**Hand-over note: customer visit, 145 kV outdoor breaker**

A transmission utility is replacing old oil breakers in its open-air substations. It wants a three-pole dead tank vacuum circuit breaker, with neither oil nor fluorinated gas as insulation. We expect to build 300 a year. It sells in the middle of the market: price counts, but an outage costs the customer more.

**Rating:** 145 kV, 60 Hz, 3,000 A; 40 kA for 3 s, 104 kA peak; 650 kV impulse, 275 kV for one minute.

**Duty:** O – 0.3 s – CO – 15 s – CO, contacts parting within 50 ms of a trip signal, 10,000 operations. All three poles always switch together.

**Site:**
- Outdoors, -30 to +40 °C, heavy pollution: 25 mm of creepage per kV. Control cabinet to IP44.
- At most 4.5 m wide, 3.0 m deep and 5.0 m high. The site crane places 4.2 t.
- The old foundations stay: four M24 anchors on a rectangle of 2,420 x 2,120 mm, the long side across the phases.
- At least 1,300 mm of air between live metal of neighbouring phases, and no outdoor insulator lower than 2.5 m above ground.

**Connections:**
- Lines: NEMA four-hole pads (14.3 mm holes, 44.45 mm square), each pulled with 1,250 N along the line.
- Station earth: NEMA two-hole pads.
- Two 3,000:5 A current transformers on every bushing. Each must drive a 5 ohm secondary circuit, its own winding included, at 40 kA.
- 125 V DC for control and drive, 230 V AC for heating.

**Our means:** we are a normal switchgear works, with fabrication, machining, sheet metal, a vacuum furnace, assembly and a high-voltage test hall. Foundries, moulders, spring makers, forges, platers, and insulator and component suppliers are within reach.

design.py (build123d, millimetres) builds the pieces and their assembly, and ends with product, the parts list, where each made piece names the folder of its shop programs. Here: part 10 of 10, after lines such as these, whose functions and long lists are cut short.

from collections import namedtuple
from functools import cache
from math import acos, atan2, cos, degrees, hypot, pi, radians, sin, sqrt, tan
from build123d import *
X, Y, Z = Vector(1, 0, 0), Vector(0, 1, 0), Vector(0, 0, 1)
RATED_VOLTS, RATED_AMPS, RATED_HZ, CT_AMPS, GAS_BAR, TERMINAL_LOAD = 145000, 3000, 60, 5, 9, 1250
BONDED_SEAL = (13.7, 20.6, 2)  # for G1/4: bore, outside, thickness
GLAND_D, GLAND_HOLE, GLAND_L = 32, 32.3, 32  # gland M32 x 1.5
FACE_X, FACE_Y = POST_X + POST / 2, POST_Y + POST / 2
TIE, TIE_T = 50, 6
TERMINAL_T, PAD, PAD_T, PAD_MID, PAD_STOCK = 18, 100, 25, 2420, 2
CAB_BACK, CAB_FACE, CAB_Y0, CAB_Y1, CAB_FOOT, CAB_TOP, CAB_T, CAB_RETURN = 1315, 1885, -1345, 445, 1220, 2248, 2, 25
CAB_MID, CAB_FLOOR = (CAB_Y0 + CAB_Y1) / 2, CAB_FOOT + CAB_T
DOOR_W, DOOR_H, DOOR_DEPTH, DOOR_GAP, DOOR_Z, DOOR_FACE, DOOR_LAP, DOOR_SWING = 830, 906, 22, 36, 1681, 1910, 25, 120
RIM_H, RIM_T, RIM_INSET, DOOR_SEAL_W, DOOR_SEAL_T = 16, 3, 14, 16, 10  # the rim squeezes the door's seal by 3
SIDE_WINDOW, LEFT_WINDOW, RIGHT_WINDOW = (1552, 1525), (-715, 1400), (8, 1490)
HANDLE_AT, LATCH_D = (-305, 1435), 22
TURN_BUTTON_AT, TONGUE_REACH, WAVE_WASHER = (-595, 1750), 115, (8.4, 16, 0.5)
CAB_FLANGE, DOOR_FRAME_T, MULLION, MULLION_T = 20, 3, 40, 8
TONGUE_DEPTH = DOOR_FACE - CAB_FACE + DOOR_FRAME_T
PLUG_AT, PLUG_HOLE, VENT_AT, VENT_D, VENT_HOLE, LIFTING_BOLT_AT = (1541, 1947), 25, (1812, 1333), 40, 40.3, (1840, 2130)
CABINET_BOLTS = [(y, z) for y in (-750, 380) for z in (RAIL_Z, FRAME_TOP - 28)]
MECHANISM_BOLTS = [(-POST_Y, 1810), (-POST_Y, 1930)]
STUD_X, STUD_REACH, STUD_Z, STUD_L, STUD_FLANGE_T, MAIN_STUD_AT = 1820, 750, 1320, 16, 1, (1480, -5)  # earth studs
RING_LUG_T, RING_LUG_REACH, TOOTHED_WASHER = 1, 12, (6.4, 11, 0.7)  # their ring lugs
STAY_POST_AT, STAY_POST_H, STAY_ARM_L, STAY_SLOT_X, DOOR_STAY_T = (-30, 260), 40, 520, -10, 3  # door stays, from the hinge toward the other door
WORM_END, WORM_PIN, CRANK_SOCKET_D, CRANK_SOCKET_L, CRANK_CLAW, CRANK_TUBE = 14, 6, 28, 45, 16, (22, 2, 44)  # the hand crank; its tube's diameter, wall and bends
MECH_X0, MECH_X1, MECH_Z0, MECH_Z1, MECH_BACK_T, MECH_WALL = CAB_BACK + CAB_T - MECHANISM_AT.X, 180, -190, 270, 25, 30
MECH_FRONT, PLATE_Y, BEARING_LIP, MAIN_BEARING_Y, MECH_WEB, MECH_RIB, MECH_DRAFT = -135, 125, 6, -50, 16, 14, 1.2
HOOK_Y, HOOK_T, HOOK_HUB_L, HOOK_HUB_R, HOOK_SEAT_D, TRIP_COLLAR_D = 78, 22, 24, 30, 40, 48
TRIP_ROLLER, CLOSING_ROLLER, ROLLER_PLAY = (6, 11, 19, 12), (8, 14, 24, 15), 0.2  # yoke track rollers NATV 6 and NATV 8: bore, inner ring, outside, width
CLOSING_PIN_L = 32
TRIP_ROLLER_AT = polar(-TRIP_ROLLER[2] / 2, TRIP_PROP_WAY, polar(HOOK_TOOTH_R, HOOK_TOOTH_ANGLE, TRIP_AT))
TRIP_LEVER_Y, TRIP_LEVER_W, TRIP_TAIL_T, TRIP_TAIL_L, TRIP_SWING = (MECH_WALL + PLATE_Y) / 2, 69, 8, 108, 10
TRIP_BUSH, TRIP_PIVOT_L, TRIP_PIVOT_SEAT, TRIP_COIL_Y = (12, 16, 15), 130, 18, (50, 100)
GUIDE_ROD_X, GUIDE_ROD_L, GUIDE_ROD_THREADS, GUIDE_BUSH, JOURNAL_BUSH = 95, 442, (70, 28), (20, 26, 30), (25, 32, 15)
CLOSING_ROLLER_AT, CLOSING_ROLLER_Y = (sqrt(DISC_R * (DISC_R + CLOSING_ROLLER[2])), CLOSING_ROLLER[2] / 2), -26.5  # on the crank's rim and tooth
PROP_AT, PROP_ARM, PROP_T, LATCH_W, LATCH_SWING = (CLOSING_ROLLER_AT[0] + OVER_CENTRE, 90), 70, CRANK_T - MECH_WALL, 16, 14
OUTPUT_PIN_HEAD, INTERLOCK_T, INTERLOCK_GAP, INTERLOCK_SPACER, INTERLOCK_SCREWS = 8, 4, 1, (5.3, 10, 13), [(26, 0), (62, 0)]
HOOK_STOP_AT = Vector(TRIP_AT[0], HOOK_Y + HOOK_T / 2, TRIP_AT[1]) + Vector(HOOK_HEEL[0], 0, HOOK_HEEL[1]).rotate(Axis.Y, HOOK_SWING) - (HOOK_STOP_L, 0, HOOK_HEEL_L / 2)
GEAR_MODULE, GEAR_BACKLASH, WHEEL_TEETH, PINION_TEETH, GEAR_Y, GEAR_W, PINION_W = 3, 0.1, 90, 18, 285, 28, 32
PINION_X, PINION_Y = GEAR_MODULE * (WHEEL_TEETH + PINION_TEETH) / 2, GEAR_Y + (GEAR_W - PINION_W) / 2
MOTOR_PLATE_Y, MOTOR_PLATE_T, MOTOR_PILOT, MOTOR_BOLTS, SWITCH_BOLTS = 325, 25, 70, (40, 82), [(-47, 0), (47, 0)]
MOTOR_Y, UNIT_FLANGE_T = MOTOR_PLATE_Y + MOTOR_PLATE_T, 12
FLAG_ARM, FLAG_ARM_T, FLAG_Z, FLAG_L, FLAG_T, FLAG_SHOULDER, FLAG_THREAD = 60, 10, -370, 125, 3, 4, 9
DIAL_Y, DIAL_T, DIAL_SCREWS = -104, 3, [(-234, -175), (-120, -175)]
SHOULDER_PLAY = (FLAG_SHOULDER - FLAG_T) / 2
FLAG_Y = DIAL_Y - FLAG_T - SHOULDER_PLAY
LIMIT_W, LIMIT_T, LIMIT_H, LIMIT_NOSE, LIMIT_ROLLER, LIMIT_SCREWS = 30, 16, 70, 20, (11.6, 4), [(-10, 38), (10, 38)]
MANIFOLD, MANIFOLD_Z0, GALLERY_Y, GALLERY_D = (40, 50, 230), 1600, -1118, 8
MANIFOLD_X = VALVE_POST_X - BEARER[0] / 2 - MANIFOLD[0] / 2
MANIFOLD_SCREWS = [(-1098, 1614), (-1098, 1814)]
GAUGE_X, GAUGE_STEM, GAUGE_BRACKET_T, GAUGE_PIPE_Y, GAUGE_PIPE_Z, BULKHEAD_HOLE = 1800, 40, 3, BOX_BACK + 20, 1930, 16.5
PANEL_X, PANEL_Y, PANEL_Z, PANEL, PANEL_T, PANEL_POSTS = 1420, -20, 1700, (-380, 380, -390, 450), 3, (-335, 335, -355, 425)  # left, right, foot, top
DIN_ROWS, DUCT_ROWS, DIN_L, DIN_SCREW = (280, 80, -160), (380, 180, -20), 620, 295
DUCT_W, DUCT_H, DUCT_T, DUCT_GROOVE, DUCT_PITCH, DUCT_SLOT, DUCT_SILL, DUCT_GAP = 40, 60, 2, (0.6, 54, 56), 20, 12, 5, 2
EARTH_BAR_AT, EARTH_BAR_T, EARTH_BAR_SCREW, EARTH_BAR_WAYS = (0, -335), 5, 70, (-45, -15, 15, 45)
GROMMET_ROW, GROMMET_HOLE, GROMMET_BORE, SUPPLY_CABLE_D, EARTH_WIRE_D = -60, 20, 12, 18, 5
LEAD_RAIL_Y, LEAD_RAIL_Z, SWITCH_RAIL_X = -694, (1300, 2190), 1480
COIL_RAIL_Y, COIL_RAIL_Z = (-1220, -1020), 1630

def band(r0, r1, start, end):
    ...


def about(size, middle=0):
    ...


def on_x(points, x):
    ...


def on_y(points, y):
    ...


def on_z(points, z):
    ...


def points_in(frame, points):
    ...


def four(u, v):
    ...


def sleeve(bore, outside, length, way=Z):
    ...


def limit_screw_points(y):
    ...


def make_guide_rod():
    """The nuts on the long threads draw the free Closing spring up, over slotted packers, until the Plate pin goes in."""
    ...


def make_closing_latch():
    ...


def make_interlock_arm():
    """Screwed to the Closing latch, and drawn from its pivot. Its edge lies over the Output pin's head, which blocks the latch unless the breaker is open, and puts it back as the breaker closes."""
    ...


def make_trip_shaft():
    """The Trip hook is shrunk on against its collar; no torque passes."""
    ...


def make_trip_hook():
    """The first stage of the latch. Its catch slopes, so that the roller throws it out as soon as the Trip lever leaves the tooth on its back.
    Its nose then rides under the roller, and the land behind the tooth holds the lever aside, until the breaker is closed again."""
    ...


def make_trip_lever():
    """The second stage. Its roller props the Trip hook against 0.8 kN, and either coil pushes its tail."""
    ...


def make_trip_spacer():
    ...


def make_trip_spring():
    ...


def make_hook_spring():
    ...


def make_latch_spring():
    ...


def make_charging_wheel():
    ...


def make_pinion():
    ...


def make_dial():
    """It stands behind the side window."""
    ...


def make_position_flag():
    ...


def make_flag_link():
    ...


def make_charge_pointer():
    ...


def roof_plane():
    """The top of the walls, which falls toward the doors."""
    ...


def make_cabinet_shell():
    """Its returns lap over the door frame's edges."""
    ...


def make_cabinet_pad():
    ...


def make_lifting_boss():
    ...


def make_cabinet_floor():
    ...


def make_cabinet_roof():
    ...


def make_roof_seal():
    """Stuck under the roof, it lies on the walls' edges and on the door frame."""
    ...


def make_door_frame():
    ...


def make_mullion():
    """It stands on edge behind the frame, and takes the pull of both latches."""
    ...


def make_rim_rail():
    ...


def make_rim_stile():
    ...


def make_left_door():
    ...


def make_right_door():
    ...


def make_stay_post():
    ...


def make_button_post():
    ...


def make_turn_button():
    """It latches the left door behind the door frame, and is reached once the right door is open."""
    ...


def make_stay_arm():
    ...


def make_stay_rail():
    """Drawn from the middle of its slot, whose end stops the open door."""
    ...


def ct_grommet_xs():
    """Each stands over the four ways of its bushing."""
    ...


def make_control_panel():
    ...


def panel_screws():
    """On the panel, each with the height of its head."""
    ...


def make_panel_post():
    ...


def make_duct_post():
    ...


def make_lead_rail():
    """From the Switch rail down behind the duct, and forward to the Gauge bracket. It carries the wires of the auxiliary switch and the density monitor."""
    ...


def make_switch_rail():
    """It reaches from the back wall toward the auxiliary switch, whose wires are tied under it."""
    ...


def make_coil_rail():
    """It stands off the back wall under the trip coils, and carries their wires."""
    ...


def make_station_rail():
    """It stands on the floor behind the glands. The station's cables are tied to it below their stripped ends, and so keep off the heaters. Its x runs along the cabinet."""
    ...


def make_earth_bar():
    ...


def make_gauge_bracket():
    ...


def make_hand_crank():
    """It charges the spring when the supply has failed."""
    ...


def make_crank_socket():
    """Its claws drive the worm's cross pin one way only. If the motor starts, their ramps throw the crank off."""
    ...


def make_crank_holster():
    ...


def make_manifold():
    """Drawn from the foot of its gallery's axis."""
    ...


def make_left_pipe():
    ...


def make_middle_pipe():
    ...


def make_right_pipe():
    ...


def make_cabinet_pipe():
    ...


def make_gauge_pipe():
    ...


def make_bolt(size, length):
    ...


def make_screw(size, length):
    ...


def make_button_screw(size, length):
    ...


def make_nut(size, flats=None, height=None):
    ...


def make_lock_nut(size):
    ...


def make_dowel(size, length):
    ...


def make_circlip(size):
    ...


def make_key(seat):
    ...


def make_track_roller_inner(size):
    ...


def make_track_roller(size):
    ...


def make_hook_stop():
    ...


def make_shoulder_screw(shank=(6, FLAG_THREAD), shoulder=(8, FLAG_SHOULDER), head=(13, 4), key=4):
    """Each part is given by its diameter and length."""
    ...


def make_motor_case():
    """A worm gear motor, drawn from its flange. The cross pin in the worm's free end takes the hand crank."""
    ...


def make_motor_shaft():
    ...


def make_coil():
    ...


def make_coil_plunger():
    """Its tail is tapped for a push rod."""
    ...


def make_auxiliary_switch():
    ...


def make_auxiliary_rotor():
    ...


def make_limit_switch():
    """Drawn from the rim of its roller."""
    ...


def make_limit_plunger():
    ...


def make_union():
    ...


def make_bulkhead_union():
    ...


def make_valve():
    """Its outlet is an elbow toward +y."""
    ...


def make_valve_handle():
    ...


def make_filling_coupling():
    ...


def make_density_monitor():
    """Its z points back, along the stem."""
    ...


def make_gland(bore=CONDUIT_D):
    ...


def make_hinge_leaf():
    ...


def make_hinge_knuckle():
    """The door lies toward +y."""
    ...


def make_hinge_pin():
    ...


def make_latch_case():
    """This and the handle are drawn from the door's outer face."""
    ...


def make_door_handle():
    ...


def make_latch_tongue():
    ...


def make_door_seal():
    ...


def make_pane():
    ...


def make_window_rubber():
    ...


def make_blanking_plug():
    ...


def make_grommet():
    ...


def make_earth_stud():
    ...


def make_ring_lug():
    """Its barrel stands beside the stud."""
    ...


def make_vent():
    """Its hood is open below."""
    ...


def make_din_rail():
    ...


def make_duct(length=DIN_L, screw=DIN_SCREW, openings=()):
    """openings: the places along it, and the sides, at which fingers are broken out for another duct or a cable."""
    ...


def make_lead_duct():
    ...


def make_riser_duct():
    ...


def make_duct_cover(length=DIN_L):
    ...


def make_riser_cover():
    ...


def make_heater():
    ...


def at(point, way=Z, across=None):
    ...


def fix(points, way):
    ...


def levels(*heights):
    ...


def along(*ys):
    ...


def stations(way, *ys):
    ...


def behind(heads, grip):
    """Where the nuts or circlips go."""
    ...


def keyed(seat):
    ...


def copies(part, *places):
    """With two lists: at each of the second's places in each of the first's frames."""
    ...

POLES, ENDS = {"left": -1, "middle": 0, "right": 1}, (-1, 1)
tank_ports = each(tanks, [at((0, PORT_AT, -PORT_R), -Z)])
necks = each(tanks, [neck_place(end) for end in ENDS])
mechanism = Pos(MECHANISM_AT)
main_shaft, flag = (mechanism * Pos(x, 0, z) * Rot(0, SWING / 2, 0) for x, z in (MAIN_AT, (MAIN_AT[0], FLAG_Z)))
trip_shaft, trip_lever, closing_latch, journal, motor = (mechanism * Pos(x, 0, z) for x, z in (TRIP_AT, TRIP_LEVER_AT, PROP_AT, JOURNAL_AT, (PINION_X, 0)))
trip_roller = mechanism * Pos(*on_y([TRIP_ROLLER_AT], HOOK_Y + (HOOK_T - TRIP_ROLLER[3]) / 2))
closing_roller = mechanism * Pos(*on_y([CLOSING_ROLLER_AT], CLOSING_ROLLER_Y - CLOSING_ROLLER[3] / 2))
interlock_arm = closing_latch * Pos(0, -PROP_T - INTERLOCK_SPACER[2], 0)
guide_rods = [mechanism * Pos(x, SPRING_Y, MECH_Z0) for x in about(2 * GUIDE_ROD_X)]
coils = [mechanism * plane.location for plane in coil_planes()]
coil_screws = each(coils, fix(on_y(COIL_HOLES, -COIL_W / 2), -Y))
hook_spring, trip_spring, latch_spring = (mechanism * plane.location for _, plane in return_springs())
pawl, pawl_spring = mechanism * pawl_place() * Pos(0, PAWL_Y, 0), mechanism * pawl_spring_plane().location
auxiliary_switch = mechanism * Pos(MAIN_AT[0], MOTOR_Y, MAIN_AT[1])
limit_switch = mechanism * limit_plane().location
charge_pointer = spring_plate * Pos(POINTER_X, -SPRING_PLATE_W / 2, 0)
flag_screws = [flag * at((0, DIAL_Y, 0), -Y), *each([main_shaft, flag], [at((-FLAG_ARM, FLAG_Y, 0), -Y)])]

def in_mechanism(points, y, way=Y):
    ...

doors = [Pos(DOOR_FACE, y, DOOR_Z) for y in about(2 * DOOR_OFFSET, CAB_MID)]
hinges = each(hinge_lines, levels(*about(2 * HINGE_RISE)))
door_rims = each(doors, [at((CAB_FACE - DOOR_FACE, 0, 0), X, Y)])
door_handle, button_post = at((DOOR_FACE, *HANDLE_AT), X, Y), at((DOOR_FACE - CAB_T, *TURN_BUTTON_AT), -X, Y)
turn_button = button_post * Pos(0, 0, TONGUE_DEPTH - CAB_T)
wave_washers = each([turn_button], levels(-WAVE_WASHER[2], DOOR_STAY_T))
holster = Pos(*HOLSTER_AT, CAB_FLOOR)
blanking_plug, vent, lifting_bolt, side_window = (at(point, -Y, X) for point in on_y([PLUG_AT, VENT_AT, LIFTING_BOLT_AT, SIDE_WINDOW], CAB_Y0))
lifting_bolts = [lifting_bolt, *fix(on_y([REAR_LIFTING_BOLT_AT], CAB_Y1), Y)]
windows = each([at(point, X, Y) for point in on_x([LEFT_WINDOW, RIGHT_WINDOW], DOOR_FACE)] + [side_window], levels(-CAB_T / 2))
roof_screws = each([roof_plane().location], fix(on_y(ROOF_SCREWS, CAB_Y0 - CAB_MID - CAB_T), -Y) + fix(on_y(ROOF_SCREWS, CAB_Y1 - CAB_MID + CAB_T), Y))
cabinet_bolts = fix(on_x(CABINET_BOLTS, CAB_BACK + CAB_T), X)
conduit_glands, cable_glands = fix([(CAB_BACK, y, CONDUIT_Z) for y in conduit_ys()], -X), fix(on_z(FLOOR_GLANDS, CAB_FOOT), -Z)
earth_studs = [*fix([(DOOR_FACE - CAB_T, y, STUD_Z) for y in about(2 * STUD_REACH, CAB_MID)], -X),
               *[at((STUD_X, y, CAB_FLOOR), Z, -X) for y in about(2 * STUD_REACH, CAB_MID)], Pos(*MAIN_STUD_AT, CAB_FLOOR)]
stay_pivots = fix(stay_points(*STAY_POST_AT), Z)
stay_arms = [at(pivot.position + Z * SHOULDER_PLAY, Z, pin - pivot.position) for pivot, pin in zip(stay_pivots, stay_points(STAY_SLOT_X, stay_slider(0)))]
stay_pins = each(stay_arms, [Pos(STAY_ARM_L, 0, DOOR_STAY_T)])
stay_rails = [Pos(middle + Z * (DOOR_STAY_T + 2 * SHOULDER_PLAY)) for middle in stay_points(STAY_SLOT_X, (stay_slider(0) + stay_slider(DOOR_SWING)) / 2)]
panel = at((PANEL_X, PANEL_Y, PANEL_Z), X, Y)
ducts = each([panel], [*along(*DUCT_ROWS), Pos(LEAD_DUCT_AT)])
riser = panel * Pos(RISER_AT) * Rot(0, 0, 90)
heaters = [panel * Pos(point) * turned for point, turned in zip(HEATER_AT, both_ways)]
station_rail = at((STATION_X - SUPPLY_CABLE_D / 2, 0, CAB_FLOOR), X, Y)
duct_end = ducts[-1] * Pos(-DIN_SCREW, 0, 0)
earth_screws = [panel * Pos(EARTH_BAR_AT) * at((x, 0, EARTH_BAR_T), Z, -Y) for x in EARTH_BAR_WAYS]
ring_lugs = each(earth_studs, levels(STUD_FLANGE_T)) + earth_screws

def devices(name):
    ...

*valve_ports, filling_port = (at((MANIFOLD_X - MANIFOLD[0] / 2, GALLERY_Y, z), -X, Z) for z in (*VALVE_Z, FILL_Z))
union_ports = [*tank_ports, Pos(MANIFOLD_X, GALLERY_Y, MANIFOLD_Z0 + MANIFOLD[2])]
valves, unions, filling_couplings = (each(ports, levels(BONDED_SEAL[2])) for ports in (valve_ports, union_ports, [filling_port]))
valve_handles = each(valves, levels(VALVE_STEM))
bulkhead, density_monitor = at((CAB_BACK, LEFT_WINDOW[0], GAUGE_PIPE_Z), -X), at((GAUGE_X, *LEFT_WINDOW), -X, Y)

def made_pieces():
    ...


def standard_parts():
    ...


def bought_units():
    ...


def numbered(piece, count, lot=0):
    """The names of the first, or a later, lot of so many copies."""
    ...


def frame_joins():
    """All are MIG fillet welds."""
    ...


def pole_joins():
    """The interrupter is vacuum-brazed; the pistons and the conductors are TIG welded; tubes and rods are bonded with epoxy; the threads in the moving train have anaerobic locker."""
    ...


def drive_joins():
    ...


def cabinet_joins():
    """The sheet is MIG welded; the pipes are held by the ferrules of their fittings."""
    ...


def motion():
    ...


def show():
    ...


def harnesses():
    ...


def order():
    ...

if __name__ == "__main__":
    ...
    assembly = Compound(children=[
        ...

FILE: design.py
        *copies(make_guide_rod(), guide_rods),  # Guide rod
        *copies(make_nut(16), behind(guide_rods, GUIDE_ROD_L)),  # Guide nut
        closing_latch * make_closing_latch(),  # Closing latch-1
        closing_roller * make_track_roller(CLOSING_ROLLER),  # Closing roller-1
        closing_roller * make_track_roller_inner(CLOSING_ROLLER),  # Closing roller inner-1

        *copies(make_dowel(CLOSING_ROLLER[0], CLOSING_PIN_L), in_mechanism([CLOSING_ROLLER_AT], -PROP_T)),  # Closing roller pin
        interlock_arm * make_interlock_arm(),  # Interlock arm-1
        *copies(sleeve(*INTERLOCK_SPACER), [interlock_arm], fix(on_y(INTERLOCK_SCREWS, 0), Y)),  # Interlock spacer
        *copies(make_screw(5, 30), [interlock_arm], fix(on_y(INTERLOCK_SCREWS, -INTERLOCK_T), -Y)),  # Interlock screw
        trip_shaft * make_trip_shaft(),  # Trip shaft-1
        trip_shaft * Pos(0, HOOK_Y, 0) * make_trip_hook(),  # Trip hook-1
        trip_shaft * at(Y * (HOOK_Y - HOOK_HUB_L), -Y) * make_circlip(HOOK_SEAT_D),  # Trip circlip-1
        trip_lever * make_trip_lever(),  # Trip lever-1
        trip_lever * at(Y * (MECH_WALL - TRIP_PIVOT_SEAT), Y) * make_dowel(TRIP_BUSH[0], TRIP_PIVOT_L),  # Trip pivot-1
        *copies(sleeve(*TRIP_BUSH), [trip_lever * at(Y * (TRIP_LEVER_Y + end * TRIP_LEVER_W / 2), Y * -end) for end in ENDS]),  # Trip bush
        *copies(make_trip_spacer(), [trip_lever], stations(Y, MECH_WALL) + stations(-Y, PLATE_Y)),  # Trip spacer
        trip_roller * make_track_roller(TRIP_ROLLER),  # Trip roller-1
        trip_roller * make_track_roller_inner(TRIP_ROLLER),  # Trip roller inner-1
        *copies(make_dowel(TRIP_ROLLER[0], HOOK_T), in_mechanism([TRIP_ROLLER_AT], HOOK_Y)),  # Trip roller pin
        mechanism * at(HOOK_STOP_AT, X) * make_hook_stop(),  # Hook stop-1
        hook_spring * make_hook_spring(),  # Hook spring-1
        trip_spring * make_trip_spring(),  # Trip spring-1
        *copies(make_latch_spring(), [latch_spring, pawl_spring]),  # Latch spring
        *copies(make_coil(), coils),  # Solenoid
        *copies(make_coil_plunger(), coils),  # Solenoid plunger
        *copies(make_screw(5, 60), coil_screws),  # Coil screw
        mechanism * Pos(0, GEAR_Y, 0) * make_charging_wheel(),  # Charging wheel-1
        motor * Pos(0, PINION_Y, 0) * make_pinion(),  # Pinion-1
        motor * keyed("pinion") * make_key("pinion"),  # Pinion key-1
        motor * at(Y * PINION_Y, -Y) * make_circlip(25),  # Pinion circlip-1
        motor * make_motor_shaft(),  # Motor shaft-1
        motor * Pos(0, MOTOR_Y, 0) * make_motor_case(),  # Motor case-1
        *copies(make_screw(8, 30), [motor], fix(on_y(four(*MOTOR_BOLTS), MOTOR_Y + UNIT_FLANGE_T), Y)),  # Motor screw
        auxiliary_switch * make_auxiliary_switch(),  # Auxiliary switch-1
        main_shaft * Pos(0, MOTOR_Y, 0) * make_auxiliary_rotor(),  # Auxiliary rotor-1
        *copies(make_screw(8, 30), [auxiliary_switch], fix(on_y(SWITCH_BOLTS, UNIT_FLANGE_T), Y)),  # Switch screw
        mechanism * Pos(0, DIAL_Y, 0) * make_dial(),  # Dial-1
        *copies(make_button_screw(6, 16), in_mechanism(DIAL_SCREWS, DIAL_Y, -Y)),  # Dial screw
        flag * Pos(0, FLAG_Y, 0) * make_position_flag(),  # Position flag-1
        Pos(flag_screws[1].position - Y * (FLAG_T + SHOULDER_PLAY)) * make_flag_link(),  # Flag link-1
        *copies(make_shoulder_screw(), flag_screws),  # Flag screw
        *copies(make_nut(6), behind(flag_screws[::2], FLAG_T)),  # Flag nut
        charge_pointer * make_charge_pointer(),  # Charge pointer-1
        charge_pointer * at(Y * -FLAG_T, -Y) * make_button_screw(6, 16),  # Pointer screw-1
        limit_switch * make_limit_switch(),  # Limit switch-1
        limit_switch * make_limit_plunger(),  # Limit plunger-1
        *copies(make_screw(4, 25), [mechanism], fix(limit_screw_points(-LIMIT_T), -Y)),  # Limit screw

        Location() * make_cabinet_shell(),  # Cabinet shell-1
        Pos(0, 0, CAB_FOOT) * make_cabinet_floor(),  # Cabinet floor-1
        Pos(CAB_FACE, 0, 0) * make_door_frame(),  # Door frame-1
        Pos(CAB_FACE - DOOR_FRAME_T, CAB_MID, 0) * make_mullion(),  # Mullion-1
        *copies(make_rim_rail(), door_rims, along(*about(DOOR_H - 2 * RIM_INSET))),  # Rim rail
        *copies(make_rim_stile(), door_rims, [at((x, 0, 0), Z, Y) for x in about(DOOR_W - 2 * RIM_INSET)]),  # Rim stile
        roof_plane().location * make_cabinet_roof(),  # Cabinet roof-1
        roof_plane().location * make_roof_seal(),  # Roof seal-1
        *copies(make_button_screw(6, 12), roof_screws),  # Roof bolt
        *copies(make_nut(6), behind(roof_screws, 2 * CAB_T)),  # Roof nut
        *copies(make_cabinet_pad(), fix(on_x(CABINET_BOLTS + MECHANISM_BOLTS, FACE_X), X)),  # Cabinet pad
        *copies(make_bolt(12, 50), cabinet_bolts),  # Cabinet bolt
        *copies(make_nut(12), behind(cabinet_bolts, CAB_T + CAB_BACK - FACE_X + TIE_T)),  # Cabinet nut
        *copies(make_bolt(16, 20), lifting_bolts),  # Lifting bolt
        *copies(make_lifting_boss(), behind(lifting_bolts, CAB_T)),  # Lifting boss
        blanking_plug * make_blanking_plug(),  # Blanking plug-1
        vent * make_vent(),  # Vent-1
        *copies(make_lock_nut(VENT_D), behind([vent], CAB_T)),  # Vent nut
        *copies(make_gland(), conduit_glands),  # Gland
        *copies(make_gland(SUPPLY_CABLE_D), cable_glands),  # Cable gland
        *copies(make_lock_nut(GLAND_D), behind(conduit_glands + cable_glands, CAB_T)),  # Gland nut
        doors[0] * make_left_door(),  # Left door-1
        doors[1] * make_right_door(),  # Right door-1
        *copies(make_door_seal(), doors, [Plane.YZ.location]),  # Door seal
        *copies(make_hinge_leaf(), hinges),  # Hinge leaf
        *copies(make_hinge_knuckle(), hinges),  # Hinge knuckle
        *copies(make_hinge_pin(), [Pos(hinge.position) for hinge in hinges]),  # Hinge pin
        *copies(make_window_rubber(), windows),  # Window rubber
        *copies(make_pane(), windows),  # Pane
        door_handle * make_latch_case(),  # Latch case-1
        *copies(make_lock_nut(LATCH_D), behind([door_handle], CAB_T)),  # Latch nut
        door_handle * make_door_handle(),  # Door handle-1
        door_handle * at((0, 0, -TONGUE_DEPTH), -Z, -X) * make_latch_tongue(),  # Latch tongue-1
        button_post * make_button_post(),  # Button post-1
        turn_button * make_turn_button(),  # Turn button-1
        *copies(sleeve(*WAVE_WASHER), wave_washers),  # Wave washer
        wave_washers[0] * make_shoulder_screw(),  # Button screw-1
        *copies(make_stay_post(), stay_pivots, levels(-STAY_POST_H)),  # Stay post
        *copies(make_stay_arm(), stay_arms),  # Stay arm
        *copies(make_stay_rail(), stay_rails),  # Stay rail
        *copies(make_shoulder_screw(), stay_pivots + stay_pins),  # Stay screw
        *copies(make_nut(6), behind(stay_pins, DOOR_STAY_T)),  # Stay nut
        *copies(make_earth_stud(), earth_studs),  # Earth stud
        *copies(make_ring_lug(), ring_lugs),  # Ring lug
        *copies(sleeve(*TOOTHED_WASHER), earth_studs, levels(STUD_FLANGE_T + RING_LUG_T)),  # Toothed washer
        *copies(make_nut(6), earth_studs, levels(STUD_FLANGE_T + RING_LUG_T + TOOTHED_WASHER[2])),  # Earth nut
        holster * make_crank_holster(),  # Crank holster-1
        holster * make_crank_socket(),  # Crank socket-1
        holster * Pos(0, 0, CRANK_SOCKET_L) * make_hand_crank(),  # Hand crank-1

        panel * make_control_panel(),  # Control panel-1
        *copies(make_panel_post(), [panel], fix(on_z(band(*PANEL_POSTS), CAB_BACK + CAB_T - PANEL_X), Z)),  # Panel post
        *copies(make_bolt(8, 20), [panel], fix(on_z(band(*PANEL_POSTS), 0), Z)),  # Panel bolt
        *copies(make_grommet(), [panel * Pos(x, GROMMET_ROW) for x in ct_grommet_xs()]),  # Panel grommet
        *copies(make_din_rail(), [panel], along(*DIN_ROWS)),  # DIN rail
        *copies(make_duct(), ducts[:-1]),  # Duct
        ducts[-1] * make_lead_duct(),  # Lead duct-1
        *copies(make_duct_cover(), ducts),  # Duct cover
        riser * make_riser_duct(),  # Riser duct-1
        riser * make_riser_cover(),  # Riser cover-1
        Pos(0, LEAD_RAIL_Y, 0) * make_lead_rail(),  # Lead rail-1
        Pos(0, LEAD_RAIL_Y, LEAD_RAIL_Z[1]) * make_switch_rail(),  # Switch rail-1
        Pos(0, 0, COIL_RAIL_Z) * make_coil_rail(),  # Coil rail-1
        station_rail * make_station_rail(),  # Station rail-1
        duct_end * Pos(0, 0, CAB_BACK + CAB_T - PANEL_X) * make_duct_post(),  # Duct post-1
        duct_end * Pos(0, 0, DUCT_T) * make_button_screw(5, 10),  # Duct screw-1
        *copies(make_heater(), heaters),  # Heater
        panel * Pos(EARTH_BAR_AT) * make_earth_bar(),  # Earth bar-1
        *copies(make_button_screw(6, 12), earth_screws, levels(RING_LUG_T)),  # Earth screw
        *copies(make_button_screw(5, 10), [panel], fix(panel_screws(), Z)),  # Panel screw
        *devices("Isolator"),  # Isolator
        *devices("Miniature breaker"),  # Miniature breaker
        *devices("Motor contactor"),  # Motor contactor
        *devices("Control relay"),  # Control relay
        *devices("Control switch"),  # Control switch
        *devices("Operation counter"),  # Operation counter
        *devices("Thermostat"),  # Thermostat
        *devices("Control terminals"),  # Control terminals
        *devices("Supply terminals"),  # Supply terminals
        *devices("CT terminals"),  # CT terminals

        Pos(MANIFOLD_X, GALLERY_Y, MANIFOLD_Z0) * make_manifold(),  # Manifold-1
        *copies(make_screw(8, 50), fix(on_x(MANIFOLD_SCREWS, MANIFOLD_X - MANIFOLD[0] / 2), -X)),  # Manifold screw
        *copies(make_valve(), valves),  # Valve
        *copies(make_valve_handle(), valve_handles),  # Valve handle
        *copies(make_filling_coupling(), filling_couplings),  # Filling coupling
        *copies(sleeve(*BONDED_SEAL), [*union_ports, *valve_ports, filling_port]),  # Bonded seal
        *copies(make_union(), unions),  # Union
        Location() * make_left_pipe(),  # Left pipe-1
        Location() * make_middle_pipe(),  # Middle pipe-1
        Location() * make_right_pipe(),  # Right pipe-1
        Location() * make_cabinet_pipe(),  # Cabinet pipe-1
        Location() * make_gauge_pipe(),  # Gauge pipe-1
        bulkhead * make_bulkhead_union(),  # Bulkhead union-1
        *copies(make_lock_nut(16), behind([bulkhead], CAB_T)),  # Bulkhead nut
        Pos(GAUGE_X, LEFT_WINDOW[0], CAB_FLOOR) * make_gauge_bracket(),  # Gauge bracket-1
        density_monitor * make_density_monitor(),  # Density monitor-1
        density_monitor * Pos(0, 0, GAUGE_BRACKET_T) * make_lock_nut(20),  # Monitor nut-1
    ])

    product = {
        "name": "145 kV dead tank vacuum circuit breaker",
        "yearly": 300,
        "pieces": {**made_pieces(), **standard_parts(), **bought_units()},
        "joins": frame_joins() + pole_joins() + drive_joins() + cabinet_joins(),
        **motion(),
        # Main circuit, 145 kV 3000 A a pole: terminal, conductor, bands, fixed housing, stem, coil, contacts, coil, stem, bands, moving housing, bands, conductor, terminal.
        # 125 V DC 10 A from the station battery, and 230 V AC 1 A from the station service, each fused there at 20 A at most: floor glands, supply terminals X2, isolator Q1, breakers F1 to F4.
        # Motor, 4 A: F3, both poles of contactor K1, X1.1 and 2, its own cable. The limit switch drops K1 when the spring is charged.
        # Closing solenoid, 2.4 A: F1, control switch S1 or the station, anti-pump relay K2, lockout relays K3 and K4, limit switch (spring charged), auxiliary switch (breaker open).
        # First trip solenoid, 2.4 A: F1, S1 or the protection, K3, auxiliary switch (breaker closed). Second trip solenoid: the same through F2 and K4.
        # Density monitor: its own cable to X1.4 to 10; one contact gives the alarm, and two pull in K3 and K4. The auxiliary switch also steps the counter, and signals open and closed.
        # Two heaters, 0.9 A together: F4, thermostat B1, X2.6 to 11, their own cables.
        # Twelve current transformers, 5 A: two leads each to the block in the box, and four wires in a conduit from there to the shorting terminals X3 (front) and X4 (rear).
        # Earth: motor, monitor and heaters, earth terminals, Earth bar, stud in the floor, with a strap to each door; tanks and cabinet, Earth bus, frame, two Earth pads.
        "harnesses": harnesses(),
        "order": order(),
        "show": show(),
        "stands": False,
        "mounted": numbered("Foot", 4),
        "carries": [{"on": [terminal], "newtons": TERMINAL_LOAD, "way": Y * ENDS[lot % 2]} for lot, terminal in enumerate(numbered("Terminal", 6))],
        "fills": [*[{"in": tank, "of": "dry air", "litres": 630} for tank in numbered("Tank", 3)], *[{"in": ring, "of": "vacuum", "litres": 22} for ring in numbered("Ceramic", 6)[::2]]],
        "spec": {
            "volts": RATED_VOLTS, "amps": RATED_AMPS, "hz": RATED_HZ, "ka": 40, "bil_kv": 650, "watts_lost": 1770, "cooling": "AN", "ip": 44,
            "grams": 3700000,  # an estimate; the breaker holds no oil
            "hot": dict.fromkeys(numbered("Heater", 2), 70),
            "size": [4160, 2650, 4580],
            "mates": [*[[terminal, "NEMA pad 4", *points_in(neck, [(0, -PAD_T / 2, PAD_MID)]), -Plane(neck).y_dir] for terminal, neck in zip(numbered("Terminal", 6), necks)],
                      *[[pad, "NEMA pad 2"] for pad in numbered("Earth pad", 2)], *[[rail, "DIN rail"] for rail in numbered("DIN rail", 3)]],
            "loads": [{"in": tank, "bar": GAS_BAR} for tank in numbered("Tank", 3)],
            "flows": [{"of": "air", "bar": GAS_BAR, "in": filling_port.position, "out": port.position, "open": {f"{side} valve": 0}, "shut": {f"{side} valve": 90}, "bore": 5}
                      for side, port in zip(POLES, tank_ports)],
        },
    }
